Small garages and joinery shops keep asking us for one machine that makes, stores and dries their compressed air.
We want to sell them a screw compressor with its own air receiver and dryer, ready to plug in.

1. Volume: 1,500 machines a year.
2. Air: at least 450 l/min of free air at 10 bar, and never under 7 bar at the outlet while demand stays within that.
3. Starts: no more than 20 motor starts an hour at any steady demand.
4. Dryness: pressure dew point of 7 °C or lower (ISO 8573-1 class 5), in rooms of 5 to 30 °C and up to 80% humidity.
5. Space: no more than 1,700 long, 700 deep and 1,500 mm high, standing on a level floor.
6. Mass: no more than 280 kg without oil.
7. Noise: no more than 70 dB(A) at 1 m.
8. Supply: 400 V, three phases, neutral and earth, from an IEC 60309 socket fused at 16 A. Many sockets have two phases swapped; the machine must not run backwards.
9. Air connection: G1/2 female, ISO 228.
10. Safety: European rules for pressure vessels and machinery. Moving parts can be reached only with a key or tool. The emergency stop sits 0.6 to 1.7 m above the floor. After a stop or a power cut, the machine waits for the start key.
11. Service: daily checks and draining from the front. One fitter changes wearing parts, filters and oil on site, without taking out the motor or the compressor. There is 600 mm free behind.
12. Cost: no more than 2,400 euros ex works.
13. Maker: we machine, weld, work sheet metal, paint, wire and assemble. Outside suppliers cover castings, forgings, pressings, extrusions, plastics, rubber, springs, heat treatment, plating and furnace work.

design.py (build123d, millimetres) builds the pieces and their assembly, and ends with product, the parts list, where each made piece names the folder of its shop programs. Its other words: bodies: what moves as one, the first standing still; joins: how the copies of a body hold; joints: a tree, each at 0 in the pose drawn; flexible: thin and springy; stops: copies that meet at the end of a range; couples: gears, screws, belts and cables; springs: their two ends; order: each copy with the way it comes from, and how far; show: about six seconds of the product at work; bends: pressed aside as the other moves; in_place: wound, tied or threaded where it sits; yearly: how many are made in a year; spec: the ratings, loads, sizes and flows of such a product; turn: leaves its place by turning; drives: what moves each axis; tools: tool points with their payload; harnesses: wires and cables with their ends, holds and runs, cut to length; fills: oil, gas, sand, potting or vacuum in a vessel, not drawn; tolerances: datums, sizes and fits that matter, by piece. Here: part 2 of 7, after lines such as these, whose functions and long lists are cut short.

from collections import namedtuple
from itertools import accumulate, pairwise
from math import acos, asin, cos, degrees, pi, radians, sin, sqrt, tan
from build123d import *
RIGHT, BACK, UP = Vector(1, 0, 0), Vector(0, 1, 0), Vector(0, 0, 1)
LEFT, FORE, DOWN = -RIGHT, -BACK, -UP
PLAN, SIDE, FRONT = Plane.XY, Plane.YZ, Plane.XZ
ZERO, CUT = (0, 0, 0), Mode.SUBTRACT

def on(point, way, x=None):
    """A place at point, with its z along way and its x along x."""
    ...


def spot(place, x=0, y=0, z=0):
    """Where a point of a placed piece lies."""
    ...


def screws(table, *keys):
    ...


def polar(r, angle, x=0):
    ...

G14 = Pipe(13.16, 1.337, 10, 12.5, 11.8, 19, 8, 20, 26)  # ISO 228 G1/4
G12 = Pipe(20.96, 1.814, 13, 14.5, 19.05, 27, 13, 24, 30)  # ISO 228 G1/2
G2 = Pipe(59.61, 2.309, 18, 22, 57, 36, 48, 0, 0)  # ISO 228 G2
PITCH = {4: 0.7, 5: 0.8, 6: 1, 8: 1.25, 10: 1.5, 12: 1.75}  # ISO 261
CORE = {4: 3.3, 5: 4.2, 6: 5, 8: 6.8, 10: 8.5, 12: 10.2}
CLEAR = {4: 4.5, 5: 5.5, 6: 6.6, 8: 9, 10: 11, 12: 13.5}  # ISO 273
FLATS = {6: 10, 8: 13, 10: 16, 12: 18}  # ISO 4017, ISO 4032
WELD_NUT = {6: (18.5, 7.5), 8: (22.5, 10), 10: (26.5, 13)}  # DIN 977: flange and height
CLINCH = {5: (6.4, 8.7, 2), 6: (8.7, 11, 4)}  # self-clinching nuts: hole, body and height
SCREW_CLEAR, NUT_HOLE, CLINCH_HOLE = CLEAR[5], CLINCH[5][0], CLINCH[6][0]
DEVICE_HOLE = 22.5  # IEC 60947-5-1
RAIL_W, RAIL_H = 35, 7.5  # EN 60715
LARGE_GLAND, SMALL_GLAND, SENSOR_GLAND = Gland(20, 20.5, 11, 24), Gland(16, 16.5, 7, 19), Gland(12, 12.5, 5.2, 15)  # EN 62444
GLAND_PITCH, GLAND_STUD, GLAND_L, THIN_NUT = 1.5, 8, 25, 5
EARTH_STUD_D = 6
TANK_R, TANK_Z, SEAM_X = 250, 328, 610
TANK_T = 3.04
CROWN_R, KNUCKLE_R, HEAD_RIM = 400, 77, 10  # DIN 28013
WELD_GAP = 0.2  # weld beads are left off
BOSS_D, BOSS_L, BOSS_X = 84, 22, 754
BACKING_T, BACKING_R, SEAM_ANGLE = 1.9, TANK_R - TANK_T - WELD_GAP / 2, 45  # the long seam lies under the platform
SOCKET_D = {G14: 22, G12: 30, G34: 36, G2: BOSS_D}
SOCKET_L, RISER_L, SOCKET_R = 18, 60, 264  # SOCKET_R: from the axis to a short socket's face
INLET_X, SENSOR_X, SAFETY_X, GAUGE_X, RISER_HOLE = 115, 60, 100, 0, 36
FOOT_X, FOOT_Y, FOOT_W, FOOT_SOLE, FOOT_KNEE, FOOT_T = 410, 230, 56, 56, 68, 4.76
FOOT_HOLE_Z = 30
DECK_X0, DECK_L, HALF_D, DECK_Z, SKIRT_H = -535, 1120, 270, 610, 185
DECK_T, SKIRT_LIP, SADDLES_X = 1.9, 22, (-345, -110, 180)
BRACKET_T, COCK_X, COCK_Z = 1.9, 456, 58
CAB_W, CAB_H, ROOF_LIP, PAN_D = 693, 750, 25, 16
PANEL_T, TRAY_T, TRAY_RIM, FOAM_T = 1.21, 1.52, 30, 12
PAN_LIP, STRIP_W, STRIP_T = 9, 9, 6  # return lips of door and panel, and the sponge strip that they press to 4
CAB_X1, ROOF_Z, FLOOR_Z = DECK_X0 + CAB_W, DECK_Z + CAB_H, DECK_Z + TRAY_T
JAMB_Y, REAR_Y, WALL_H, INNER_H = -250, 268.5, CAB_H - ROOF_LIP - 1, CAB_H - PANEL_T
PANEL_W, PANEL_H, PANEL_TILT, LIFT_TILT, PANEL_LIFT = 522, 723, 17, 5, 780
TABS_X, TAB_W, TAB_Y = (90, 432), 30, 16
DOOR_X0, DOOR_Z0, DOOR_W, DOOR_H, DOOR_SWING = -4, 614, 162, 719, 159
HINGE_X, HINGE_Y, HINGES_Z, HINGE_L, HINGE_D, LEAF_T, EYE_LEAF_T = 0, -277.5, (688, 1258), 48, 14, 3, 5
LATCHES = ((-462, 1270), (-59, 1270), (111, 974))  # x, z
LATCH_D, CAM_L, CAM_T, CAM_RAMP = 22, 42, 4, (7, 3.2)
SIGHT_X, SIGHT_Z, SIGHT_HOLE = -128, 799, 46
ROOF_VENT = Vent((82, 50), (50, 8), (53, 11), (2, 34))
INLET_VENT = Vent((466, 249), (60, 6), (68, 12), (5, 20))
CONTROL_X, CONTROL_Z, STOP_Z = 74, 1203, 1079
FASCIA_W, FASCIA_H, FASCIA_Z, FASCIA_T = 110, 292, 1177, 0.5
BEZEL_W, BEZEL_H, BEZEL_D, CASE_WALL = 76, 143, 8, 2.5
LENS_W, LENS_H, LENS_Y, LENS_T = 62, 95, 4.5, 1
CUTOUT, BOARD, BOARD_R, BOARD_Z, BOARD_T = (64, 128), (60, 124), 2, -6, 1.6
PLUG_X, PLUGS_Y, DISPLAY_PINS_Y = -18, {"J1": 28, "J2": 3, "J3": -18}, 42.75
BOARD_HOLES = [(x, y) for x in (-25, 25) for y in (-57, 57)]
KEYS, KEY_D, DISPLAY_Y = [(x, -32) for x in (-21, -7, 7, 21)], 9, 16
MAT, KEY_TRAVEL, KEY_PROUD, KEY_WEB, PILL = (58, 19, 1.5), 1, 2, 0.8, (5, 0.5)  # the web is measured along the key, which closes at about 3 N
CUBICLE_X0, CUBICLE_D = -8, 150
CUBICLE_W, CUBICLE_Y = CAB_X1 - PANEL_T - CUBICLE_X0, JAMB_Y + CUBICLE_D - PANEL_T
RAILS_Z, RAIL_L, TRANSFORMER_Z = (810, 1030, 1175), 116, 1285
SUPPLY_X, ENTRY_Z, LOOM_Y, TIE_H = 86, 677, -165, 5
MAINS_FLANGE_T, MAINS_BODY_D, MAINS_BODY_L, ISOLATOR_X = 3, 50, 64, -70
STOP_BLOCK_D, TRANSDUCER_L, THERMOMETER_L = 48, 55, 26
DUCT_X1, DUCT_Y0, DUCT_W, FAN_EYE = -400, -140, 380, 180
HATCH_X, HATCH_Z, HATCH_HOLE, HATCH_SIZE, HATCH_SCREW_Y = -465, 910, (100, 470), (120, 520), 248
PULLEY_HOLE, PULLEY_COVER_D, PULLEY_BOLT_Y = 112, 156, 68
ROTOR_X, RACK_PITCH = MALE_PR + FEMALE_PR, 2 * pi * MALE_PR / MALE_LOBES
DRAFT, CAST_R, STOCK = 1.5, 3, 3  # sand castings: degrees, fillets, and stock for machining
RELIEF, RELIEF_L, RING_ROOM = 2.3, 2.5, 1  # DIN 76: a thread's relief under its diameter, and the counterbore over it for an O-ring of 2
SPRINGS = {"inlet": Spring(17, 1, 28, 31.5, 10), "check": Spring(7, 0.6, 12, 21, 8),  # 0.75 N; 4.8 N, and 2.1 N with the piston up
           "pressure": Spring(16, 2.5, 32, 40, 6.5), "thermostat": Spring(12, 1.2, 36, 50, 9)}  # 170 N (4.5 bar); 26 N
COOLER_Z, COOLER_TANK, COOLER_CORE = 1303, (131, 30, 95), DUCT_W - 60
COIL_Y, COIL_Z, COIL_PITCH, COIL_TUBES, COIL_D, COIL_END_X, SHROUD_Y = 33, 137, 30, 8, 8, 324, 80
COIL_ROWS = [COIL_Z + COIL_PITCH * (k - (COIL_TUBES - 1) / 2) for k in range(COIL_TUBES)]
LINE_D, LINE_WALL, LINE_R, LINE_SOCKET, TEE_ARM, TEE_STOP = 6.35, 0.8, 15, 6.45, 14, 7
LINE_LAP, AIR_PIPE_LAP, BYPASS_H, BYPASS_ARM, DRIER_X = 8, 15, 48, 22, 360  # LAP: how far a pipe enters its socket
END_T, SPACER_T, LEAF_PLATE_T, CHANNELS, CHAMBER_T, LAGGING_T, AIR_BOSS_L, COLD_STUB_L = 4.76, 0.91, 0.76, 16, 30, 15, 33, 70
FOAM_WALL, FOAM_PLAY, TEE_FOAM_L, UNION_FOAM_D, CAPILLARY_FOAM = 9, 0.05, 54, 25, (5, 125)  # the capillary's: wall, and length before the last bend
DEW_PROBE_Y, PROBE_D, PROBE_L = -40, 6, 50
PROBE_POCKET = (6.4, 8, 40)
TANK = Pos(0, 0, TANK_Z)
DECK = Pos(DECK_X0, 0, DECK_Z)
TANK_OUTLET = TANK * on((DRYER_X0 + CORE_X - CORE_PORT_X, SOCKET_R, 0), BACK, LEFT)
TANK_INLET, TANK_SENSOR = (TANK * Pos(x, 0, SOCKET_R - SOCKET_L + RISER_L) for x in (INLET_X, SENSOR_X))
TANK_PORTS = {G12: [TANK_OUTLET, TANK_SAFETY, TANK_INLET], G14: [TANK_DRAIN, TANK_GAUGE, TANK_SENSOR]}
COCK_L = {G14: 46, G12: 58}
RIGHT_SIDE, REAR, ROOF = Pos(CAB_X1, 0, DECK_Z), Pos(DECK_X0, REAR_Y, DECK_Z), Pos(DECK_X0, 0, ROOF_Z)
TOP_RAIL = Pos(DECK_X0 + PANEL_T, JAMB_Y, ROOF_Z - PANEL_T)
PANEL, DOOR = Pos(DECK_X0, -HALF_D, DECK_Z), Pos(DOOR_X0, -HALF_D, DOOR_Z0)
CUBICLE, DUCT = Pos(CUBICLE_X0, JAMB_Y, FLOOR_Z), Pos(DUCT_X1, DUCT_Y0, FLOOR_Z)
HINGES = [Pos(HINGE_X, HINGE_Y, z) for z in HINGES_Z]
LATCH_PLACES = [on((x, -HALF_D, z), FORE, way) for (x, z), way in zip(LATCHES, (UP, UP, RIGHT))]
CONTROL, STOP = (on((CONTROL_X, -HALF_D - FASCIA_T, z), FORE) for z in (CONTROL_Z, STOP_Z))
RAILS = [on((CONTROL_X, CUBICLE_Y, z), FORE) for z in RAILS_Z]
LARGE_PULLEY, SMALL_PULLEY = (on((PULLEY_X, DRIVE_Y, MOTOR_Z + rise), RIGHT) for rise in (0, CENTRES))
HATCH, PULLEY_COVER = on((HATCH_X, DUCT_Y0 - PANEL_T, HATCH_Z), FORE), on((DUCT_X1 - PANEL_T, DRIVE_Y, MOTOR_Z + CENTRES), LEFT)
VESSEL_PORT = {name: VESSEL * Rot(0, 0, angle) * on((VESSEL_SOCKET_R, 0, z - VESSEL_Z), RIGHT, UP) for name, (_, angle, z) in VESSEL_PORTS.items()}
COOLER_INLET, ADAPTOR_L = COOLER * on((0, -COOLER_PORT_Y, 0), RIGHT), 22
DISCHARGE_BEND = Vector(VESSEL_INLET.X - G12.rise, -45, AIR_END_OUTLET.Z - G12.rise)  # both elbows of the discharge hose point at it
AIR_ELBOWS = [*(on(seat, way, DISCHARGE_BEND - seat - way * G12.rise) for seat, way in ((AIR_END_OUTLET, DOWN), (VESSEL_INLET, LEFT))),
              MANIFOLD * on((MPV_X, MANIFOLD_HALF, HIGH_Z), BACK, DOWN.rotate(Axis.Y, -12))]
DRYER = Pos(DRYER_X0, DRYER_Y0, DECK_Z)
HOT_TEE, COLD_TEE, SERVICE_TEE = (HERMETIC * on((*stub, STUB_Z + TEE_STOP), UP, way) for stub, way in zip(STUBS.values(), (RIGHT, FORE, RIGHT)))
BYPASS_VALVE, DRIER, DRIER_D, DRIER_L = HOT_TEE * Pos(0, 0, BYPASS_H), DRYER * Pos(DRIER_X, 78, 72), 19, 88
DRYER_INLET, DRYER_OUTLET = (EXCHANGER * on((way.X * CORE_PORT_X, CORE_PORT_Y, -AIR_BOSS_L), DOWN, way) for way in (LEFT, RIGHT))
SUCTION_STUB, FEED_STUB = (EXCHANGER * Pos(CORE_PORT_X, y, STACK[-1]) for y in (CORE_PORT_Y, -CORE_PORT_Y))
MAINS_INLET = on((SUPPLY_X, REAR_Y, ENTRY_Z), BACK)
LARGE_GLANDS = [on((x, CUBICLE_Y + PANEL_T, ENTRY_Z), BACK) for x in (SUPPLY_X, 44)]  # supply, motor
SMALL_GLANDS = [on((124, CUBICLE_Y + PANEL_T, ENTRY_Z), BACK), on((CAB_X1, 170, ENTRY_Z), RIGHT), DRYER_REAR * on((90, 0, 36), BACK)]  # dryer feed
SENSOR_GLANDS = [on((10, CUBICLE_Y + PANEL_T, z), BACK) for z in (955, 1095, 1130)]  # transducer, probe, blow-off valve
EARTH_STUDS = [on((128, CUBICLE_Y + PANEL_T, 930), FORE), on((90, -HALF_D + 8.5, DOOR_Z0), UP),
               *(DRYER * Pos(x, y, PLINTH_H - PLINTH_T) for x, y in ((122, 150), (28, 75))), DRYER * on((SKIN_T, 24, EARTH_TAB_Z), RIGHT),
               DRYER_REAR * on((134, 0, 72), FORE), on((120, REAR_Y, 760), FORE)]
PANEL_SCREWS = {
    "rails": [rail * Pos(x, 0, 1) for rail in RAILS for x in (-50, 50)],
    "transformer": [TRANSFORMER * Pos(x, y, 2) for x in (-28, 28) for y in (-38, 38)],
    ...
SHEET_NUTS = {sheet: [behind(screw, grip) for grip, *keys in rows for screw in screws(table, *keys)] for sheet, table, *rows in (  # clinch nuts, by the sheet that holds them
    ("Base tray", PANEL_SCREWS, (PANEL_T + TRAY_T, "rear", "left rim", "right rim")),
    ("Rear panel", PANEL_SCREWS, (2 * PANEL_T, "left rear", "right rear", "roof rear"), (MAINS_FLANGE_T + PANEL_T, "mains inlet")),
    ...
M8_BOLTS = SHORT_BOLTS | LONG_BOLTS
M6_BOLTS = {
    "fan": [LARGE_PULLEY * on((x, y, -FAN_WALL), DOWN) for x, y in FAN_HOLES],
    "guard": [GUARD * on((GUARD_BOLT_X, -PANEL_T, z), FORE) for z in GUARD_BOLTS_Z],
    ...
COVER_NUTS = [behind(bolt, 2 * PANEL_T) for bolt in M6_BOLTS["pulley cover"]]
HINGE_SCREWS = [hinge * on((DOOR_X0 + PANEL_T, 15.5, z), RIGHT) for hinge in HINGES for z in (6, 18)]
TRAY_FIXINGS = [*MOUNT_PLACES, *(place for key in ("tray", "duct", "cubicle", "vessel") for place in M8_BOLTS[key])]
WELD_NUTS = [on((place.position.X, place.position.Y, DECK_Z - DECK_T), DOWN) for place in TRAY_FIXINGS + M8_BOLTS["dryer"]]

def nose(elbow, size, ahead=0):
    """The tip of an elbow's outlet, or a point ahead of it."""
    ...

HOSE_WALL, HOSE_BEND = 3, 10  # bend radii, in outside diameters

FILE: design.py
DISCHARGE_RUN = [nose(AIR_ELBOWS[0], G12), DISCHARGE_BEND, nose(AIR_ELBOWS[1], G12)]
DELIVERY_RUN = [nose(AIR_ELBOWS[2], G12), nose(AIR_ELBOWS[2], G12, 95), spot(TANK_INLET, z=135), spot(TANK_INLET, z=ADAPTOR_L)]
RISER_FOOT, RISER_HEAD = (nose(elbow, G12, 40) for elbow in (TANK_OUTLET, DRYER_INLET))
AIR_RUN = [nose(TANK_OUTLET, G12, -AIR_PIPE_LAP), RISER_FOOT, Vector(RISER_FOOT.X, RISER_FOOT.Y, RISER_HEAD.Z), RISER_HEAD, nose(DRYER_INLET, G12, -AIR_PIPE_LAP)]
HOT_RUN = [spot(HOT_TEE, TEE_STOP), spot(HOT_TEE, 50), spot(DRYER, 370, COIL_Y, COIL_ROWS[-1]), spot(DRYER, COIL_END_X - LINE_LAP, COIL_Y, COIL_ROWS[-1])]
LIQUID_RUN = [spot(DRYER, COIL_END_X - LINE_LAP, COIL_Y, COIL_ROWS[0]), spot(DRYER, DRIER_X, COIL_Y, COIL_ROWS[0]), spot(DRIER, z=-40), spot(DRIER, z=LINE_LAP)]
SUCTION_TURN = spot(SUCTION_STUB, z=COLD_STUB_L + 20)
SUCTION_RUN = [spot(COLD_TEE, TEE_STOP), *(Vector(COLD_TEE.position.X, SUCTION_TURN.Y, p.Z) for p in (COLD_TEE.position, SUCTION_TURN)), SUCTION_TURN, spot(SUCTION_STUB, z=COLD_STUB_L - LINE_LAP)]
BYPASS_RUN = [spot(BYPASS_VALVE, LINE_LAP - BYPASS_ARM), spot(COLD_TEE, z=BYPASS_H), spot(COLD_TEE, z=TEE_STOP)]
CAPILLARY_RUN = [spot(DRIER, z=DRIER_L - 10), spot(DRIER, z=DRIER_L + 40),
                 *(spot(DRIER, x, y, DRIER_L + 40 + k) for k, (x, y) in enumerate(((-30, 30), (-30, 80), (-80, 80), (-80, 30)) * 4)),
                 spot(FEED_STUB, z=COLD_STUB_L + 50), spot(FEED_STUB, z=COLD_STUB_L - 10)]
SUCTION_FOAM_RUN = [spot(COLD_TEE, TEE_ARM), *SUCTION_RUN[1:-1], spot(SUCTION_STUB, z=COLD_STUB_L)]
CAPILLARY_FOAM_RUN = [spot(FEED_STUB, z=COLD_STUB_L), CAPILLARY_RUN[-2], CAPILLARY_RUN[-2] + (CAPILLARY_RUN[-3] - CAPILLARY_RUN[-2]).normalized() * CAPILLARY_FOAM[1]]
PROBE_POCKETS = [DRIER * Pos(0, (DRIER_D + PROBE_POCKET[1]) / 2, 22),  # on the condenser's outlet, for the fan; on the hot gas, for the alarm
                 on(HOT_RUN[1], (HOT_RUN[2] - HOT_RUN[1]).normalized()) * Pos(0, (LINE_D + PROBE_POCKET[1]) / 2, 30)]
PIPE_PROBES = [pocket * on(UP * PROBE_L, DOWN) for pocket in PROBE_POCKETS]


# ---------------------------------------------------------------- features, which work on the part that is being built
def level(plane, at):
    """PLAN, SIDE or FRONT, moved to that z, x or y."""
    return plane.offset(at * sum(plane.z_dir))


def pad(sketch, plane, start, end, mode=Mode.ADD):
    extrude(sketch, amount=end - start, dir=plane.z_dir * sum(plane.z_dir), mode=mode)


def prism(outline, plane, start, end, r=0, mode=Mode.ADD):
    """An outline with corners of radius r, from start to end across its plane."""
    with BuildSketch(level(plane, start)) as section:
        Polygon(*outline, align=None)
        if r:
            fillet(section.vertices(), r)
    pad(section.sketch, plane, start, end, mode)


def block(x, y, z, r=0, mode=Mode.ADD):
    """A block over three spans; a single number is a width about zero. r rounds the edges along z."""
    (x0, x1), (y0, y1), (z0, z1) = (span if isinstance(span, tuple) else (-span / 2, span / 2) for span in (x, y, z))
    prism([(x0, y0), (x1, y0), (x1, y1), (x0, y1)], PLAN, z0, z1, r, mode)


def turned(profile, places=(Location(),), mode=Mode.ADD):
    """A closed profile of (diameter, z) or (diameter, z, corner radius), revolved about the z of each place."""
    with BuildSketch(FRONT) as section:
        Polygon(*((d / 2, z) for d, z, *_ in profile), align=None)
        for d, z, r in (corner for corner in profile if len(corner) == 3):
            fillet(section.vertices().sort_by_distance((d / 2, z))[0], r)
    solid = revolve(section.sketch, Axis.Z, mode=Mode.PRIVATE)
    add([place * solid for place in places], mode=mode)


def stepped(start, *steps, places=(Location(),), mode=Mode.ADD):
    """A round bar or bore from z = start, through steps of (diameter, z where it ends)."""
    starts = [start, *(z for _, z in steps)]
    turned([(0, start), *(p for (d, z1), z0 in zip(steps, starts) for p in ((d, z0), (d, z1))), (0, starts[-1])], places, mode)


def rod(d, length, way, *points, mode=Mode.ADD):
    stepped(0, (d, length), places=[on(p, way) for p in points], mode=mode)


def bore(d, depth, way, *points):
    """Through holes, or holes with a flat floor."""
    rod(d, depth, way, *points, mode=CUT)


def drill(d, depth, way, *points):
    """Blind holes that end in the drill's point."""
    turned([(0, 0), (d, 0), (d, depth), (0, depth + 0.3 * d)], [on(p, way) for p in points], CUT)


def tap(d, depth, way, *points):
    bore(d, depth, way, *points)
    drill(CORE[d], depth + 3 * PITCH[d], way, *points)


def port(size, way, point):
    bore(size.d, size.depth, way, point)
    drill(size.core, size.depth + 2 * size.pitch, way, point)


def at_z(points, z):
    return [(x, y, z) for x, y in points]


def pierce(d, own, *groups, reach=4):
    """Holes for the screws or fittings of these groups, in the piece that stands at own."""
    stepped(-reach, (d, reach), places=[own.inverse() * place for group in groups for place in group], mode=CUT)


def hexagon(flats, z0, z1, place=Location(), mode=Mode.ADD):
    with BuildSketch(Plane(place * Pos(0, 0, z0))) as section:
        RegularPolygon(flats / 2, 6, major_radius=False)
    extrude(section.sketch, amount=z1 - z0, mode=mode)


def hex_collar(flats, z0, z1):
    """What is left of hexagon bar, with its corners turned off at 30 degrees."""
    corners = 1.2 * flats
    drop = (corners - flats + 1) / 2 * tan(radians(30))
    with BuildPart(mode=Mode.PRIVATE) as collar:
        turned([(0, z0), (flats - 1, z0), (corners, z0 + drop), (corners, z1 - drop), (flats - 1, z1), (0, z1)])
        hexagon(flats, z0, z1, mode=Mode.INTERSECT)
    add(collar.part)


def threaded_end(d, shoulder, tip):
    """An outside thread with its relief and lead."""
    way = 1 if tip > shoulder else -1
    turned([(0, shoulder), (d - RELIEF, shoulder), (d - RELIEF, shoulder + way * RELIEF_L), (d, shoulder + way * RELIEF_L), (d, tip - way), (d - 2, tip), (0, tip)])


def slots(plane, centre, size, pitch, count, at=0):
    """A field of punched slots through the sheet that lies at that level."""
    with Locations(level(plane, at)), Locations(centre), GridLocations(*pitch, *count):
        Box(*size, 4, mode=CUT)


def folded(line, t, plane, start, end, r=None):
    """Sheet of thickness t on the left of line, bent at each corner to the inside radius r (or t), from start to end across the plane."""
    near, r = [Vector(*p) for p in line], r or t
    ways = [(b - a).normalized() for a, b in pairwise(near)]
    lefts = [UP.cross(way) for way in ways]
    mitres = [lefts[0], *((a + b) / (1 + a.dot(b)) for a, b in pairwise(lefts)), lefts[-1]]
    far = [p + mitre * t for p, mitre in zip(near, mitres)]
    with BuildSketch(level(plane, start)) as section:
        Polygon(*near, *far[::-1], align=None)
        for k, (a, b) in enumerate(pairwise(ways), 1):
            inner, outer = (far[k], near[k]) if a.cross(b).Z > 0 else (near[k], far[k])
            fillet(section.vertices().sort_by_distance(inner)[0], r)
            fillet(section.vertices().sort_by_distance(outer)[0], r + t)
    pad(section.sketch, plane, start, end)


def channel(u0, u1, base, rim):
    """The outside of a U from u0 to u1 whose floor lies at base and whose legs end at rim."""
    line = [(u0, rim), (u0, base), (u1, base), (u1, rim)]
    return line if rim > base else line[::-1]


def pear_outline(radii):
    """Two rounds about the rotors' axes, joined by their tangents."""
    lean = degrees(acos((radii[0] - radii[1]) / ROTOR_X))
    with BuildSketch(mode=Mode.PRIVATE) as outline:
        with BuildLine():
            male = CenterArc((0, 0), radii[0], lean, 360 - 2 * lean)
            female = CenterArc((ROTOR_X, 0), radii[1], -lean, 2 * lean)
            Line(male @ 1, female @ 0)
            Line(female @ 1, male @ 0)
        make_face()
    return outline.sketch


def pear(radii, z0, z1, taper=0):
    extrude(Pos(0, 0, z0) * pear_outline(radii), amount=z1 - z0, taper=taper)


def edges_at(builder, z):
    return builder.edges().filter_by_position(Axis.Z, z - 0.01, z + 0.01)


def slant(height, taper=DRAFT):
    return height * tan(radians(taper))


def drafted(width, length, r, z0, z1, taper, mode=Mode.ADD):
    """A rounded block that has its size at z0 and narrows toward z1."""
    with BuildSketch(Plane(UP * z0, RIGHT, UP * (z1 - z0))) as section:
        RectangleRounded(width, length, r)
    extrude(section.sketch, amount=abs(z1 - z0), taper=taper, mode=mode)


def bent(run, d, wall, r):
    """Tube through the corner points of run, with its first point at the origin."""
    with BuildLine() as path:
        FilletPolyline(*(p - run[0] for p in run), radius=r)
    with BuildSketch(Plane(ZERO, z_dir=run[1] - run[0])) as section:
        Circle(d / 2)
        Circle(d / 2 - wall, mode=CUT)
    sweep(section.sketch, path.wire())


def hose_ends(run):
    return [on(tip - run[0], (toward - tip).normalized()) for tip, toward in (run[:2], run[:-3:-1])]


# ---------------------------------------------------------------- standard parts
def make_ring(inside, outside, length):
    """Washers, sleeves, spacers and straight tubes; also a coil spring at its fitted length."""
    with BuildPart() as ring:
        with BuildSketch():
            Circle(outside / 2)
            Circle(inside / 2, mode=CUT)
        extrude(amount=length)
    return ring.part


def make_spring(name):
    outside, wire, fitted, *_ = SPRINGS[name]
    return make_ring(outside - 2 * wire, outside, fitted)


def make_bolt(d, length):
    with BuildPart() as bolt:
        hexagon(FLATS[d], 0, {6: 4, 8: 5.3, 10: 6.4, 12: 7.5}[d])
        rod(d, length, DOWN, ZERO)
    return bolt.part


def make_cap_screw(d, length):
    head, key = {4: (7, 3), 5: (8.5, 4), 6: (10, 5), 8: (13, 6)}[d]
    with BuildPart() as screw:
        stepped(-length, (d, 0), (head, d))
        hexagon(key, 0.45 * d, d, mode=CUT)
    return screw.part


def make_button_screw(length):
    with BuildPart() as screw:
        turned([(0, -length), (4, -length), (4, 0), (7.6, 0), (7.6, 0.4), (6.2, 1.4), (3.4, 2.2), (0, 2.2)])
        hexagon(2.5, 0.8, 2.2, mode=CUT)
    return screw.part


def make_pan_screw(d, length, head, point):
    """head and point: their heights."""
    with BuildPart() as screw:
        turned([(0, -length), (d - point, -length), (d, point - length), (d, 0), (1.9 * d, 0), (1.9 * d, head - 0.38 * d), (1.2 * d, head), (0, head)])
        block(d, 0.2 * d, (0.4 * d, d), mode=CUT)
        block(0.2 * d, d, (0.4 * d, d), mode=CUT)
    return screw.part


def make_set_screw(d, length):
    with BuildPart() as screw:
        rod(d, length, DOWN, ZERO)
        hexagon(round(d / 2), -0.39 * length, 0, mode=CUT)
    return screw.part


def make_nut(d, flats, height):
    with BuildPart() as nut:
        hexagon(flats, 0, height)
        bore(d, height, UP, ZERO)
    return nut.part


def make_nylon_nut(d, body, height):
    with BuildPart() as nut:
        hexagon(FLATS[d], 0, body)
        turned([(0, body), (0.94 * FLATS[d], body), (0.8 * FLATS[d], height), (0, height)])
        bore(d, height, UP, ZERO)
    return nut.part


def make_weld_nut(d):
    flange, height = WELD_NUT[d]
    with BuildPart() as nut:
        turned([(d, 0), (flange, 0), (flange, 1), (1.2 * FLATS[d], 2.5), (d, 2.5)])
        hexagon(FLATS[d], 1, height)
        bore(d, height, UP, ZERO)
    return nut.part


def make_clinch_nut(d):
    shank, body, height = CLINCH[d]
    with BuildPart() as nut:
        turned([(d, -0.9), (shank, -0.9), (shank, 0), (body, 0), (body, height), (d, height)])
    return nut.part


def make_pin(d, length):
    with BuildPart() as pin:
        rod(d, length, UP, ZERO)
        chamfer(pin.edges().sort_by(Axis.Z)[-1], d / 10)
    return pin.part


def make_circlip(groove, outside, thickness):
    lugs = [(x, groove / 2 + 2, 0) for x in (-2.6, 2.6)]
    with BuildPart() as clip:
        rod(outside, thickness, UP, ZERO)
        rod(4.4, thickness, UP, *lugs)
        bore(groove, thickness, UP, ZERO)
        bore(2, thickness, UP, *lugs)
        block(1.4, (0, outside), (0, thickness), mode=CUT)
    return clip.part


def make_eye_bolt():
    """DIN 580 M8."""
    with BuildPart() as bolt:
        stepped(-13, (8, 0), (20, 6))
        with Locations(on(UP * 18.5, RIGHT)):
            Torus(14, 4)
    return bolt.part


def make_o_ring(inside, cord):
    with BuildPart() as ring:
        Torus((inside + cord) / 2, cord / 2)
    return ring.part


def make_gland(size):
    d = size.d
    with BuildPart() as gland:
        turned([(0, -GLAND_STUD), (d, -GLAND_STUD), (d, 0), (d - 1, 0), (d - 1, 5.5), (d + 5, 5.5), (d + 5, 19), (d - 1, GLAND_L), (0, GLAND_L)])
        hexagon(d + 3, 0, 3.5)
        stepped(-GLAND_STUD, (size.cable, GLAND_L), mode=CUT)
    return gland.part


def make_tie_mount():
    with BuildPart() as mount:
        block(19, 19, (0, 1.5), 2)
        block(9, 6, (1.5, TIE_H))
        block(5, 6, (1.5, 3.5), mode=CUT)
    return mount.part


# ---------------------------------------------------------------- fittings, hoses and valves; z = 0 is the seat of the port
def stud_end(size):
    rod(size.d, size.stud, DOWN, ZERO)
    hexagon(size.flats, 0, 6)


def make_elbow(size, outside=None, socket=None):
    """Adjustable stud elbow with its outlet along x: a male nose, or a socket of (diameter, depth)."""
    corner = (0, 0, size.rise)
    with BuildPart() as elbow:
        stud_end(size)
        rod(size.d - 2, size.rise, UP, ZERO)
        block(size.d + 1, size.d + 1, (size.rise - size.d / 2 - 0.5, size.rise + size.d / 2 + 0.5), size.d / 4)
        rod(size.d, size.reach, RIGHT, corner)
        if socket:
            rod(outside, size.reach - size.d / 2 - 2, LEFT, (size.reach, 0, size.rise))
            bore(*socket, LEFT, (size.reach, 0, size.rise))
        bore(size.bore, size.stud + size.rise + size.bore / 2, UP, (0, 0, -size.stud))
        bore(size.bore - 0.5, size.reach, RIGHT, corner)
    return elbow.part


def make_adaptor(size):
    with BuildPart() as adaptor:
        stud_end(size)
        rod(size.d, ADAPTOR_L, UP, ZERO)
        stepped(-size.stud, (size.bore, ADAPTOR_L), mode=CUT)
    return adaptor.part


def make_drain_connector():
    with BuildPart() as connector:
        stud_end(G14)
        rod(17, 26, UP, ZERO)
        stepped(-G14.stud, (G14.bore, 10), (10, 26), mode=CUT)
    return connector.part


def make_plug(size):
    with BuildPart() as plug:
        stud_end(size)
    return plug.part


def hose_d(size):
    return size.bore + 2 * HOSE_WALL


def make_hose(run, size, r=None):
    """Wire-braid hose with a crimped ferrule and a swivel nut at each end."""
    outside = hose_d(size)
    with BuildPart() as hose:
        bent(run, outside, HOSE_WALL, r or HOSE_BEND * outside)
        for end in hose_ends(run):
            hexagon(size.flats, -10, 4, end)
            turned([(outside - 1, 4), (outside + 4, 4), (outside + 4, 26), (outside - 1, 26)], [end])
            stepped(-10, (size.d, 0), (size.bore - 0.5, 4), places=[end], mode=CUT)
    return hose.part


def make_pipe(run, d=LINE_D, wall=LINE_WALL, r=LINE_R):
    with BuildPart() as pipe:
        bent(run, d, wall, r)
    return pipe.part


def ball_z(size):
    return (COCK_L[size] - size.depth) / 2 + 4


def make_cock_body(size):
    """Ball valve, male below and female above, with its stem along x."""
    length, middle = COCK_L[size], (0, 0, ball_z(size))
    with BuildPart() as body:
        stud_end(size)
        stepped(6, (size.flats + 4, length - 12))
        hexagon(size.flats + 1, length - 12, length)
        rod(12, size.flats, RIGHT, middle)
        stepped(-size.stud, (size.bore, length - size.depth), (size.d, length), mode=CUT)
        stepped(-size.bore / 2 - 2, (size.bore + 7, size.bore / 2 + 2), (7, size.flats), places=[on(middle, RIGHT)], mode=CUT)
    return body.part


def make_cock_lever(size, wings):
    """Ball, stem and handle, shut; wings: how far the handle reaches to either side."""
    with BuildPart() as lever:
        stepped(-size.bore / 2 - 1.95, (size.bore + 6.9, size.bore / 2 + 1.95), (6.9, size.flats + 0.2), (15, size.flats + 7), places=[on(ZERO, RIGHT)])
        bore(size.bore, 30, BACK, (0, -15, 0))
        if wings[0] == -wings[1]:
            prism([(size.flats + 1, wings[0]), (size.flats + 16, wings[0]), (size.flats + 6, 0), (size.flats + 16, wings[1]), (size.flats + 1, wings[1])], PLAN, -3, 3, 2)
        else:
            prism([(wings[0], -7), (wings[1], -7), (wings[1], 7), (wings[0], 7)], SIDE, size.flats + 2, size.flats + 6, 5)
    return lever.part


def make_hose_tail():
    with BuildPart() as tail:
        hexagon(17, 0, 11)
        turned([(0, 11), (10, 11), *(p for z in (16, 22, 28) for p in ((10, z), (11.5, z))), (9.5, 34), (0, 34)])
        stepped(0, (G14.d, 9), (7, 34), mode=CUT)
    return tail.part


def make_safety_valve():
    with BuildPart() as valve:
        stud_end(G12)
        stepped(6, (22, 48), (12, 52), (20, 62))
        bore(10, 20, UP, (0, 0, -G12.stud))
        bore(7, 24, RIGHT, (-12, 0, 20))
    return valve.part


def make_gauge():
    with BuildPart() as gauge:
        stud_end(G14)
        stepped(6, (12, 14), (61, 34), (63, 40))
        bore(57, 2, DOWN, (0, 0, 40))
        with BuildSketch(level(PLAN, 38)), PolarLocations(24, 9, 45, 270, endpoint=True):
            Rectangle(5, 0.8)
        extrude(amount=-0.3, mode=CUT)
        prism([(-3, -1), (-1, -3), (15, 15)], PLAN, 38, 39)
    return gauge.part


def make_sensor(size, d, length, tip=0):
    with BuildPart() as sensor:
        stud_end(size)
        stepped(6, (d, length - 10), (d / 2, length))
        if tip:
            rod(4, size.stud + tip, DOWN, ZERO)
    return sensor.part


# ---------------------------------------------------------------- receiver and platform
def make_tank_shell():
    with BuildPart() as shell:
        with BuildSketch(SIDE):
            Circle(TANK_R)
            Circle(TANK_R - TANK_T, mode=CUT)
        extrude(amount=SEAM_X, both=True)
        for size, places in TANK_PORTS.items():
            pierce(SOCKET_D[size], TANK, places, reach=RISER_L + 5)
    return shell.part


def dome(inset, mode=Mode.ADD):
    """All that lies within the head's outer face, less inset: rim, knuckle and crown."""
    knuckle = (TANK_R - KNUCKLE_R, HEAD_RIM)
    turn = degrees(acos(knuckle[0] / (CROWN_R - KNUCKLE_R)))
    crown = (0, HEAD_RIM - (CROWN_R - KNUCKLE_R) * sin(radians(turn)))
    with BuildSketch(FRONT) as section:
        with BuildLine():
            Polyline((0, crown[1] + CROWN_R - inset), (0, 0), (TANK_R - inset, 0), (TANK_R - inset, HEAD_RIM))
            CenterArc(knuckle, KNUCKLE_R - inset, 0, turn)
            CenterArc(crown, CROWN_R - inset, turn, 90 - turn)
        make_face()
    revolve(section.sketch, Axis.Z, mode=mode)


def make_tank_head():
    with BuildPart() as head:
        dome(0)
        dome(TANK_T, CUT)
        bore(BOSS_D, TANK_R, UP, ZERO)
    return head.part


def make_backing_ring():
    """Centres the head on the shell, and backs the girth weld."""
    return make_ring(2 * (BACKING_R - BACKING_T), 2 * BACKING_R, 2 * HEAD_RIM)


def make_socket(size, length=SOCKET_L):
    """Weld socket; z = 0 is its sealing face."""
    with BuildPart() as socket:
        rod(SOCKET_D[size] - WELD_GAP, length, DOWN, ZERO)
        chamfer(socket.edges().filter_by(GeomType.CIRCLE), 0.5)
        if length == RISER_L:
            port(size, DOWN, ZERO)
        bore(size.core if length == RISER_L else size.d, length, DOWN, ZERO)
        chamfer(socket.edges().group_by(Axis.Z)[-1].sort_by(SortBy.RADIUS)[0], 0.3)
    return socket.part


def make_inspection_plug():
    with BuildPart() as plug:
        stepped(-G2.stud, (G2.d, 0), (80, 6))
        chamfer(plug.edges().sort_by(Axis.Z)[-1], 1.5)
        hexagon(G2.flats, 6, 14)
        bore(G2.bore, G2.stud - 2, UP, (0, 0, -G2.stud))
    return plug.part

def make_foot():
    """A strap whose two tabs lie on the shell; the origin is the outer edge of its sole."""

    def tab(angle, along):
        y, z = polar(TANK_R + FOOT_T, 270 - angle, FOOT_Y)
        return y + along * cos(radians(angle)), z + TANK_Z - along * sin(radians(angle))

    outer_tab, inner_tab = 50, 17
    line = [tab(outer_tab, -16), tab(outer_tab, 16), (0, FOOT_KNEE), (0, 0), (FOOT_SOLE, 0), tab(inner_tab, -16), tab(inner_tab, 20)]
    with BuildPart() as foot:
        folded(line, FOOT_T, SIDE, -FOOT_W / 2, FOOT_W / 2)
        bore(CLEAR[8], FOOT_T, BACK, (0, 0, FOOT_HOLE_Z))
        bore(13, FOOT_T, UP, (0, FOOT_SOLE / 2 + 2, 0))  # anchor hole
    return foot.part


def make_saddle():
    half, depth, flange = 235, 110, 30
    with BuildPart() as saddle:
        folded([(flange, 0), (0, 0), (0, -depth)], DECK_T, FRONT, -half, half)
        bore(2 * TANK_R, 10, RIGHT, (-5, 0, TANK_Z - DECK_Z + DECK_T))
    return saddle.part


def make_platform():
    edge, lip = 2 * DECK_T, HALF_D - SKIRT_LIP
    with BuildPart() as platform:
        folded([(lip, -SKIRT_H), *channel(-HALF_D, HALF_D, 0, -SKIRT_H), (-lip, -SKIRT_H)], DECK_T, SIDE, edge, DECK_L - edge)
        folded(channel(0, DECK_L, 0, -SKIRT_H), DECK_T, FRONT, edge - HALF_D, HALF_D - edge)
        for x in (0, DECK_L - DECK_T):  # the end skirts close the corners
            block((x, x + DECK_T), 2 * HALF_D, (-SKIRT_H, -edge - 1))
        for y in (-HALF_D, HALF_D - DECK_T):
            block((DECK_T + WELD_GAP, DECK_L - DECK_T - WELD_GAP), (y, y + DECK_T), (edge + 1 - SKIRT_H, -edge - 1))
        bore(2 * TANK_R, DECK_L, RIGHT, (0, 0, TANK_Z - DECK_Z))
        pierce(CLEAR[8], DECK, WELD_NUTS)
        pierce(RISER_HOLE, DECK, [TANK_INLET, TANK_SENSOR], reach=30)
        slots(PLAN, (sum(TABS_X) / 2, TAB_Y + 0.7 - HALF_D), (TAB_W + 1, 4), (TABS_X[1] - TABS_X[0], 0), (2, 1))
    return platform.part


def make_drain_bracket():
    """Its origin is the bolt on the foot."""
    left, right, low, high, corner = -FOOT_W / 2 - 2, 62, 8 - FOOT_HOLE_Z, 104 - FOOT_HOLE_Z, 31
    with BuildPart() as bracket:
        prism([(left, low), (right, low), (right, high - corner), (right - corner, high), (left, high)], PLAN, -BRACKET_T, 0, 2)
        bore(CLEAR[8], BRACKET_T, DOWN, ZERO)
        bore(13.5, BRACKET_T, DOWN, (COCK_X - FOOT_X, COCK_Z - FOOT_HOLE_Z, 0))
    return bracket.part


# ---------------------------------------------------------------- cabinet
BEND = 2 * PANEL_T  # a panel's outside bend radius


def make_tray():
    x0, x1, y1, edge = PANEL_T, CAB_W - PANEL_T, REAR_Y - PANEL_T, 2 * TRAY_T
    with BuildPart() as tray:
        folded(channel(x0, x1, 0, TRAY_RIM), TRAY_T, FRONT, JAMB_Y + edge, y1 - edge)
        folded(channel(JAMB_Y, y1, 0, TRAY_RIM), TRAY_T, SIDE, x0 + edge, x1 - edge)
        pierce(CLEAR[8], DECK, TRAY_FIXINGS, reach=20)
        pierce(RISER_HOLE, DECK, [TANK_INLET, TANK_SENSOR], reach=30)
        pierce(NUT_HOLE, DECK, SHEET_NUTS["Base tray"])
    return tray.part


def make_left_side():
    with BuildPart() as side:
        block((0, PANEL_T), (JAMB_Y + BEND, HALF_D), (0, WALL_H))
        folded([(0, 0), (0, JAMB_Y), (25, JAMB_Y)], PANEL_T, PLAN, TRAY_RIM + 2, WALL_H - 36)
        pierce(SCREW_CLEAR, DECK, screws(PANEL_SCREWS, "left rim", "left rear", "left duct", "rail left"))
    return side.part


def make_right_side():
    with BuildPart() as side:
        block((-PANEL_T, 0), (JAMB_Y, HALF_D), (0, WALL_H))
        block(4, (-100, 220), (WALL_H - 8, WALL_H), mode=CUT)
        folded([(0, 0), (0, WALL_H), (-16, WALL_H)], PANEL_T, FRONT, -92, 212)  # stiffening flange
        pierce(SCREW_CLEAR, RIGHT_SIDE, screws(PANEL_SCREWS, "right rim", "right jamb", "right front", "right rear"))
        pierce(SMALL_GLAND.hole, RIGHT_SIDE, SMALL_GLANDS[1:2])
    return side.part


def make_rear_panel():
    x0, x1 = PANEL_T, CAB_W - PANEL_T
    with BuildPart() as rear:
        folded([(0, 0), (0, INNER_H), (-24, INNER_H)], PANEL_T, SIDE, x0 + BEND, x1 - BEND)
        folded([(x1, -48), (x1, 0), (x0, 0), (x0, -24)], PANEL_T, PLAN, TRAY_RIM + 2, INNER_H - BEND)
        slots(FRONT, *INLET_VENT)
        pierce(SCREW_CLEAR, REAR, PANEL_SCREWS["rear"])
        pierce(NUT_HOLE, REAR, SHEET_NUTS["Rear panel"])
        pierce(EARTH_STUD_D, REAR, EARTH_STUDS[6:])
        slots(FRONT, (SUPPLY_X + ISOLATOR_X / 2 - DECK_X0, ENTRY_Z - DECK_Z), (MAINS_BODY_D + 1 - ISOLATOR_X, MAINS_BODY_D + 1), (0, 0), (1, 1))
    return rear.part


def make_roof():
    with BuildPart() as roof:
        folded(channel(-HALF_D, HALF_D, 0, -ROOF_LIP), PANEL_T, SIDE, BEND, CAB_W - BEND)
        folded(channel(0, CAB_W, 0, -ROOF_LIP), PANEL_T, FRONT, BEND - HALF_D, HALF_D - BEND)
        slots(PLAN, *ROOF_VENT)
        pierce(SCREW_CLEAR, ROOF, screws(PANEL_SCREWS, "roof rear", "roof left", "roof right"))
    return roof.part


def make_top_rail():
    length, depth, flange = CUBICLE_X0 - DECK_X0 - PANEL_T, 58, 28
    with BuildPart() as rail:
        folded([(flange, 0), (0, 0), (0, -depth)], PANEL_T, SIDE, BEND, length - BEND)
        folded(channel(0, length, 0, flange), PANEL_T, PLAN, -depth, -BEND)
        pierce(NUT_HOLE, TOP_RAIL, SHEET_NUTS["Top rail"])
        pierce(SCREW_CLEAR, TOP_RAIL, PANEL_SCREWS["rail right"])
    return rail.part


def lipped_pan(width, height):
    """A face whose upright edges are folded twice."""
    folded([(PAN_LIP, PAN_D), *channel(0, width, 0, PAN_D), (width - PAN_LIP, PAN_D)], PANEL_T, PLAN, BEND, height - BEND)


def make_front_panel():
    with BuildPart() as panel:
        lipped_pan(PANEL_W, PANEL_H)
        folded([(PAN_D, PANEL_H), (0, PANEL_H), (0, 0), (TAB_Y - 2, 0)], PANEL_T, SIDE, BEND, PANEL_W - BEND)
        for x in TABS_X:
            folded([(BEND, 0), (TAB_Y, 0), (TAB_Y, -12)], PANEL_T, SIDE, x - TAB_W / 2, x + TAB_W / 2)
        pierce(DEVICE_HOLE, PANEL, LATCH_PLACES[:2])
        pierce(SIGHT_HOLE, PANEL, [VESSEL_PORT["sight"]], reach=30)
    return panel.part


def make_door():
    with BuildPart() as door:
        lipped_pan(DOOR_W, DOOR_H)
        folded([(PAN_D, DOOR_H), (0, DOOR_H), (0, 0), (PAN_D, 0)], PANEL_T, SIDE, BEND, DOOR_W - BEND)
        slots(FRONT, (CONTROL_X - DOOR_X0, CONTROL_Z - DOOR_Z0), CUTOUT, (0, 0), (1, 1))
        pierce(DEVICE_HOLE, DOOR, [LATCH_PLACES[2], STOP])
        pierce(CLEAR[4], DOOR, HINGE_SCREWS)
        pierce(EARTH_STUD_D, DOOR, EARTH_STUDS[1:2])
    return door.part


def make_cubicle():
    height = INNER_H - TRAY_T
    with BuildPart() as cubicle:
        folded([(5, 0), (CUBICLE_D, 0), (CUBICLE_D, height), (5, height)], PANEL_T, SIDE, BEND, CUBICLE_W - 4)
        folded(channel(0, CUBICLE_W, CUBICLE_D, 0), PANEL_T, PLAN, TRAY_RIM, height - BEND)
        folded([(20, CUBICLE_D), (0, CUBICLE_D), (0, 4)], PANEL_T, PLAN, BEND, TRAY_RIM)
        pierce(CLEAR[8], CUBICLE, M8_BOLTS["cubicle"])
        pierce(NUT_HOLE, CUBICLE, SHEET_NUTS["Cubicle"])
        pierce(SCREW_CLEAR, CUBICLE, screws(PANEL_SCREWS, "right jamb", "jamb", "rail right"), reach=5)
        pierce(LARGE_GLAND.hole, CUBICLE, LARGE_GLANDS)
        pierce(SMALL_GLAND.hole, CUBICLE, SMALL_GLANDS[:1])
        pierce(SENSOR_GLAND.hole, CUBICLE, SENSOR_GLANDS)
        pierce(EARTH_STUD_D, CUBICLE, EARTH_STUDS[:1])
    return cubicle.part


def make_door_frame():
    """Lines the cubicle's mouth: a land for the seal, a catch for the latch, and the nuts for the hinge screws."""
    top, sill = INNER_H - TRAY_T - BEND, TRAY_RIM - 1
    with BuildPart() as frame:
        folded(channel(PANEL_T, CUBICLE_W - PANEL_T, 0, 32), PANEL_T, PLAN, sill, top)
        block((18, CUBICLE_W - 20), (0, PANEL_T), (sill + 12, DOOR_Z0 + DOOR_H - FLOOR_Z - 6), mode=CUT)
        pierce(NUT_HOLE, CUBICLE, SHEET_NUTS["Door frame"])
    return frame.part


def make_seal_strip(length):
    with BuildPart() as strip:
        block(length, STRIP_W, (0, STRIP_T))
    return strip.part


def make_door_seal():
    width, height = DOOR_W - 8, DOOR_H + 5
    with BuildPart() as seal:
        block(width, (0, height), (0, STRIP_T))
        block(width - 2 * STRIP_W, (STRIP_W, height - STRIP_W), (0, STRIP_T), mode=CUT)
    return seal.part


def make_fan_duct():
    left, near, far = DECK_X0 + PANEL_T - DUCT_X1, -PANEL_T, DUCT_W + PANEL_T
    with BuildPart() as duct:
        folded([(left + PANEL_T, -24), (left + PANEL_T, near), (0, near), (0, far), (left, far)], PANEL_T, PLAN, BEND, INNER_H - TRAY_T - 2)
        block((left - 1, left + 5), (-25, far + 1), (0, TRAY_RIM), mode=CUT)
        folded([(-PANEL_T, 20), (-PANEL_T, 0), (36, 0)], PANEL_T, FRONT, 4, DUCT_W - 4)
        pierce(FAN_EYE, DUCT, [LARGE_PULLEY], reach=40)
        pierce(PULLEY_HOLE, DUCT, [PULLEY_COVER])
        pierce(CLINCH_HOLE, DUCT, COVER_NUTS)
        slots(FRONT, (HATCH_X - DUCT_X1, HATCH_Z - FLOOR_Z), HATCH_HOLE, (0, 0), (1, 1))
        for y in (near, far):  # the cooler's tanks lie in notches that run through the bends
            block((-8, 1), (y - 32, y + 32), (COOLER_Z - FLOOR_Z - COOLER_TANK[2] / 2 - 0.5, INNER_H), mode=CUT)
        pierce(CLEAR[8], DUCT, M8_BOLTS["duct"])
        pierce(CLEAR[6], DUCT, screws(M6_BOLTS, "cooler front", "cooler rear"))
        pierce(NUT_HOLE, DUCT, SHEET_NUTS["Fan duct"])
    return duct.part


def make_duct_hatch():
    """A slack belt is fed through the duct's eye, passed over the fan and drawn out here."""
    with BuildPart() as hatch:
        block(*HATCH_SIZE, (0, PANEL_T), 5)
        pierce(SCREW_CLEAR, HATCH, PANEL_SCREWS["hatch"])
    return hatch.part


def make_pulley_cover():
    """Shuts the hole through which a key reaches the rotor's taper bush, and the pulley comes off."""
    with BuildPart() as cover:
        rod(PULLEY_COVER_D, PANEL_T, UP, ZERO)
        pierce(CLEAR[6], PULLEY_COVER, M6_BOLTS["pulley cover"])
    return cover.part


def make_foam(width, height, holes=()):
    with BuildPart() as foam:
        with BuildSketch():
            RectangleRounded(width, height, 6)
            for x, y in holes:
                with Locations((x, y)):
                    Circle(SIGHT_HOLE / 2 + 3, mode=CUT)
        extrude(amount=FOAM_T)
    return foam.part


def make_front_foam():
    middle_x, middle_z = DECK_X0 + PANEL_W / 2, DECK_Z + PANEL_H / 2
    return make_foam(PANEL_W - 10, PANEL_H - 10, [(x - middle_x, z - middle_z) for x, z in (*LATCHES[:2], (SIGHT_X, SIGHT_Z))])


def make_hinge_pin_leaf():
    face, low = CUBICLE_X0 - HINGE_X, (-HINGE_L / 2, 0)
    with BuildPart() as leaf:
        stepped(-HINGE_L / 2, (HINGE_D, 0), (6, 18))
        block((face - LEAF_T, 0), (-3, 3), low)
        block((face - LEAF_T, face), (-3, 57), low)
        pierce(SCREW_CLEAR, HINGES[0], PANEL_SCREWS["jamb"][:2], reach=6)
    return leaf.part


def make_hinge_eye_leaf():
    face = DOOR_X0 - HINGE_X
    with BuildPart() as leaf:
        rod(HINGE_D, HINGE_L / 2, UP, ZERO)
        block((face - EYE_LEAF_T, face), (1, 22), (0.5, HINGE_L / 2))
        bore(6.1, 19, UP, ZERO)
        pierce(4, HINGES[0], HINGE_SCREWS[:2], reach=7)
    return leaf.part


CAM_Z = -HALF_D - JAMB_Y - PANEL_T  # the cam's face, behind the jamb


def make_latch_housing():
    with BuildPart() as housing:
        turned([(14, CAM_Z + 0.2), (LATCH_D, CAM_Z + 0.2), (LATCH_D, 0), (34, 0), (34, 2), (29, 5), (19, 5), (19, -6), (14, -6)])
    return housing.part


def make_latch_insert():
    with BuildPart() as insert:
        stepped(CAM_Z, (13.9, -6), (18.8, -3), (7, 4))
        block(14, 3, (-3, 4))  # double-bit key drive
        block(8, 8, (CAM_Z - 3.5, CAM_Z))
        bore(5, 12, UP, (0, 0, CAM_Z - 4))
    return insert.part


def make_latch_cam():
    with BuildPart() as cam:
        block((-10, CAM_L), 19, (-CAM_T, 0), 8)
        face = cam.faces().sort_by(Axis.Z)[-1]
        chamfer(face.edges(), *CAM_RAMP, reference=face)  # a ramp that draws the door onto its seal
        block(20, 19, (-CAM_T, 0), 8)
        block(8.1, 8.1, (-CAM_T, 0), mode=CUT)
    return cam.part


# ---------------------------------------------------------------- controls; z points out of the door
def make_fascia():
    with BuildPart() as fascia:
        with BuildSketch():
            RectangleRounded(FASCIA_W, FASCIA_H, 3)
            with Locations((0, CONTROL_Z - FASCIA_Z)):
                Rectangle(*CUTOUT, mode=CUT)
            with Locations((0, STOP_Z - FASCIA_Z)):
                Circle(DEVICE_HOLE / 2, mode=CUT)
        extrude(amount=FASCIA_T)
    return fascia.part


def make_controller_bezel():
    rim_z, rib, wall = -3, 1.2, 2
    inner, lens_z = BEZEL_D - wall, BEZEL_D - LENS_T
    bosses, keys = ([Pos(x, y) for x, y in points] for points in (BOARD_HOLES, KEYS))
    with BuildPart() as bezel:
        drafted(BEZEL_W, BEZEL_H, 5, 0, BEZEL_D, 2)
        fillet(bezel.edges().group_by(Axis.Z)[-1], 2.5)
        drafted(BEZEL_W - 2 * wall, BEZEL_H - 2 * wall, 3, 0, inner, 2, mode=CUT)
        drafted(CUTOUT[0] - 0.2, CUTOUT[1] - 0.2, 3, inner, rim_z, 1)  # rim that centres it in the door
        drafted(CUTOUT[0] - 2 * rib, CUTOUT[1] - 2 * rib, 1.7, rim_z, inner, 1, mode=CUT)
        turned([(0, BOARD_Z), (5.2, BOARD_Z), (5.4, inner), (0, inner)], bosses)
        fillet(edges_at(bezel, inner), 0.5)
        prism([(LENS_Y + side * (LENS_H / 2 + run), z) for side, run, z in ((-1, 2, inner), (-1, -1, lens_z - wall), (1, -1, lens_z - wall), (1, 2, inner))],
              SIDE, -LENS_W / 2, LENS_W / 2)  # keeps the wall even under the lens
        turned([(0, BOARD_Z + 5), (12.2, BOARD_Z + 5), (12.4, inner), (0, inner)], keys)  # key guides
        fillet(edges_at(bezel, lens_z - wall).filter_by(GeomType.CIRCLE), 0.5)
        for side in (-1, 1):  # ribs that hold the mat's edges on the board
            with BuildSketch(level(PLAN, inner)) as strip, Locations((0, KEYS[0][1] + side * (MAT[1] / 2 - 1))):
                SlotOverall(MAT[0] - 4, rib + 0.5)
            extrude(strip.sketch, amount=BOARD_Z + MAT[2] - inner, taper=0.5)
        turned([(0, BOARD_Z), (2.4, BOARD_Z), (2.2, inner + 0.5, 0.5), (0, inner + 0.5)], bosses, CUT)
        block(LENS_W + 0.4, (LENS_Y - LENS_H / 2 - 0.2, LENS_Y + LENS_H / 2 + 0.2), (lens_z, BEZEL_D), 4.2, CUT)
        fillet(edges_at(bezel, lens_z), 0.3)
        block(48, (DISPLAY_Y - 26, DISPLAY_Y + 26), (0, BEZEL_D), 1, CUT)
        turned([(0, BOARD_Z), (KEY_D + 1, BOARD_Z), (KEY_D + 0.6, BEZEL_D), (0, BEZEL_D)], keys, CUT)
    return bezel.part


def make_controller_lens():
    with BuildPart() as lens:
        block(LENS_W, (LENS_Y - LENS_H / 2, LENS_Y + LENS_H / 2), (0, LENS_T), 4)
        bore(KEY_D + 0.6, LENS_T, UP, *at_z(KEYS, 0))
    return lens.part


def make_keypad():
    """Each key stands on a thin conical web, and carries a carbon pill over its two lands."""
    width, depth, mat = MAT
    height, foot, seat, well = BEZEL_D + KEY_PROUD - BOARD_Z, 2.6, KEY_TRAVEL + PILL[1], 12.2
    keys = [Pos(x, y - KEYS[0][1]) for x, y in KEYS]
    with BuildPart() as keypad:
        block(width, depth, (0, mat), 2)
        turned([(0, mat), (well + 2 * KEY_WEB - 0.6, mat), (KEY_D + 0.4, foot + KEY_WEB), (KEY_D, height), (0, height)], keys)
        turned([(0, 0), (well + 0.2, 0), (well, mat - 0.3), (KEY_D + 0.4, foot), (PILL[0] + 1.4, foot), (PILL[0] + 1, seat), (0, seat)], keys, CUT)
        block(width, 1.5, (0, 0.4), mode=CUT)  # vents the wells
    return keypad.part


def make_contact_pill():
    with BuildPart() as pill:
        rod(*PILL, UP, ZERO)
    return pill.part


def make_controller_board():
    with BuildPart() as board:
        block(*BOARD, (0, BOARD_T), BOARD_R)
        bore(3.2, BOARD_T, UP, *at_z(BOARD_HOLES, 0))
    return board.part


def make_display():
    with BuildPart() as display:
        block(52, 56, (6, 11))
        for y in (-28, 25.5):
            block(40, (y, y + 2.5), (0, 6))
    return display.part


BACK_Z = -FASCIA_T - PANEL_T  # the door's inner face
BACK_SIZE, BACK_D, BACK_SEAT = (CUTOUT[0] + 8, CUTOUT[1] + 8), 32, BOARD_Z - BOARD_T - BACK_Z


def make_controller_back():
    (width, height), depth, seat = BACK_SIZE, BACK_D, BACK_SEAT
    wells = [Pos(x, y) for x, y in BOARD_HOLES]
    with BuildPart() as back:
        drafted(width, height, 5, 0, -depth, 1)
        fillet(back.edges().group_by(Axis.Z)[0], 3)
        drafted(width - 2 * CASE_WALL, height - 2 * CASE_WALL, 2.5, 0, CASE_WALL - depth, 1, mode=CUT)
        turned([(0, seat), (10, seat), (11, -depth), (0, -depth)], wells)
        fillet(edges_at(back, CASE_WALL - depth), 1)
        turned([(0, seat), (3.2, seat), (3.2, seat - CASE_WALL), (6.6, seat - CASE_WALL, 0.4), (7.4, -depth), (0, -depth)], wells, CUT)
        block((PLUG_X - 9, PLUG_X + 9), (PLUGS_Y["J3"] - 10, PLUGS_Y["J1"] + 14), (-depth, CASE_WALL - depth), 2, CUT)  # window over the plugs
    return back.part


def make_stop_collar():
    with BuildPart() as collar:
        turned([(14, -22), (22, -22), (22, 0), (36, 0), (36, 6), (30, 14), (14, 14)])
    return collar.part


def make_stop_button():
    with BuildPart() as button:
        turned([(0, -16), (13.9, -16), (13.9, 18), (40, 18), (38, 38), (0, 38)])
        fillet(button.edges().sort_by(Axis.Z)[-1], 4)
    return button.part


def make_stop_contacts():
    """Contact block on its threaded mounting ring."""
    with BuildPart() as contacts:
        rod(30, 8, DOWN, ZERO)
        block(30, 40, (-STOP_BLOCK_D, -8), 2)
        bore(22, 21, DOWN, ZERO)
    return contacts.part


def make_mains_inlet():
    """IEC 60309-2, 16 A, five poles, earth pin at six o'clock; its pins feed the main switch beside it, in one closed case with a cord grip."""
    half = MAINS_BODY_D / 2
    with BuildPart() as inlet:
        block((ISOLATOR_X - 45, 45), 75, (0, MAINS_FLANGE_T), 7)
        block((ISOLATOR_X - half, half), MAINS_BODY_D, (-48, 0), 4)
        stepped(-14, (10.1, -10), (6.1, 0), places=[Pos(ISOLATOR_X, 0, MAINS_FLANGE_T)], mode=CUT)
        stepped(-MAINS_BODY_L, (24, 0), (56, 36))
        bore(51, 37, UP, (0, 0, -1))
        block(6, (26, 32), (MAINS_FLANGE_T, 30), 2)
        rod(7, 36, UP, (*polar(15.25, 90), -1))
        rod(5, 36, UP, *((*polar(15.25, 90 + 72 * k), -1) for k in range(1, 5)))
        pierce(SCREW_CLEAR, MAINS_INLET, PANEL_SCREWS["mains inlet"])
    return inlet.part


def make_din_rail():
    half = RAIL_W / 2
    with BuildPart() as rail:
        prism([(-half, RAIL_H), (-half, RAIL_H - 1), (-13.5, RAIL_H - 1), (-13.5, 0), (13.5, 0), (13.5, RAIL_H - 1), (half, RAIL_H - 1), (half, RAIL_H),
               (12.5, RAIL_H), (12.5, 1), (-12.5, 1), (-12.5, RAIL_H)], SIDE, -RAIL_L / 2, RAIL_L / 2)
        pierce(SCREW_CLEAR, RAILS[0], PANEL_SCREWS["rails"][:2])
    return rail.part


def pole_x(device, pole):
    return device.width / device.poles * (pole - (device.poles - 1) / 2)


def make_rail_device(kind):
    """Switchgear that snaps on the rail, with a row of screw terminals above and below."""
    width, height, depth, poles, below = kind
    low, high, shoulder = -height / 2 - below, height / 2, 0.7 * depth
    ways = [pole_x(kind, k) for k in range(poles)]
    with BuildPart() as device:
        block(width, (low, high), (RAIL_H - 2, shoulder))
        block(width, (low + 14, high - 14), (shoulder, depth))
        block(width, RAIL_W, (RAIL_H - 1, RAIL_H), mode=CUT)
        block(width, RAIL_W - 1.2, (0, RAIL_H), mode=CUT)
        if below:
            block(width, (-high - 1, -high), (RAIL_H + 20, depth), mode=CUT)
            rod(12, 2, UP, (-8, -high - 22, depth))
        for x in ways:
            bore(4, 4, DOWN, (x, low + 7, shoulder), (x, high - 7, shoulder))
    return device.part


def make_isolator_knob():
    with BuildPart() as knob:
        stepped(-13.9, (10, -10.1), (6, 0.2), (28, 5))
        block(7, 32, (5, 20), 3)
        bore(6, 8, RIGHT, (-4, 8, 13))  # for a padlock
    return knob.part
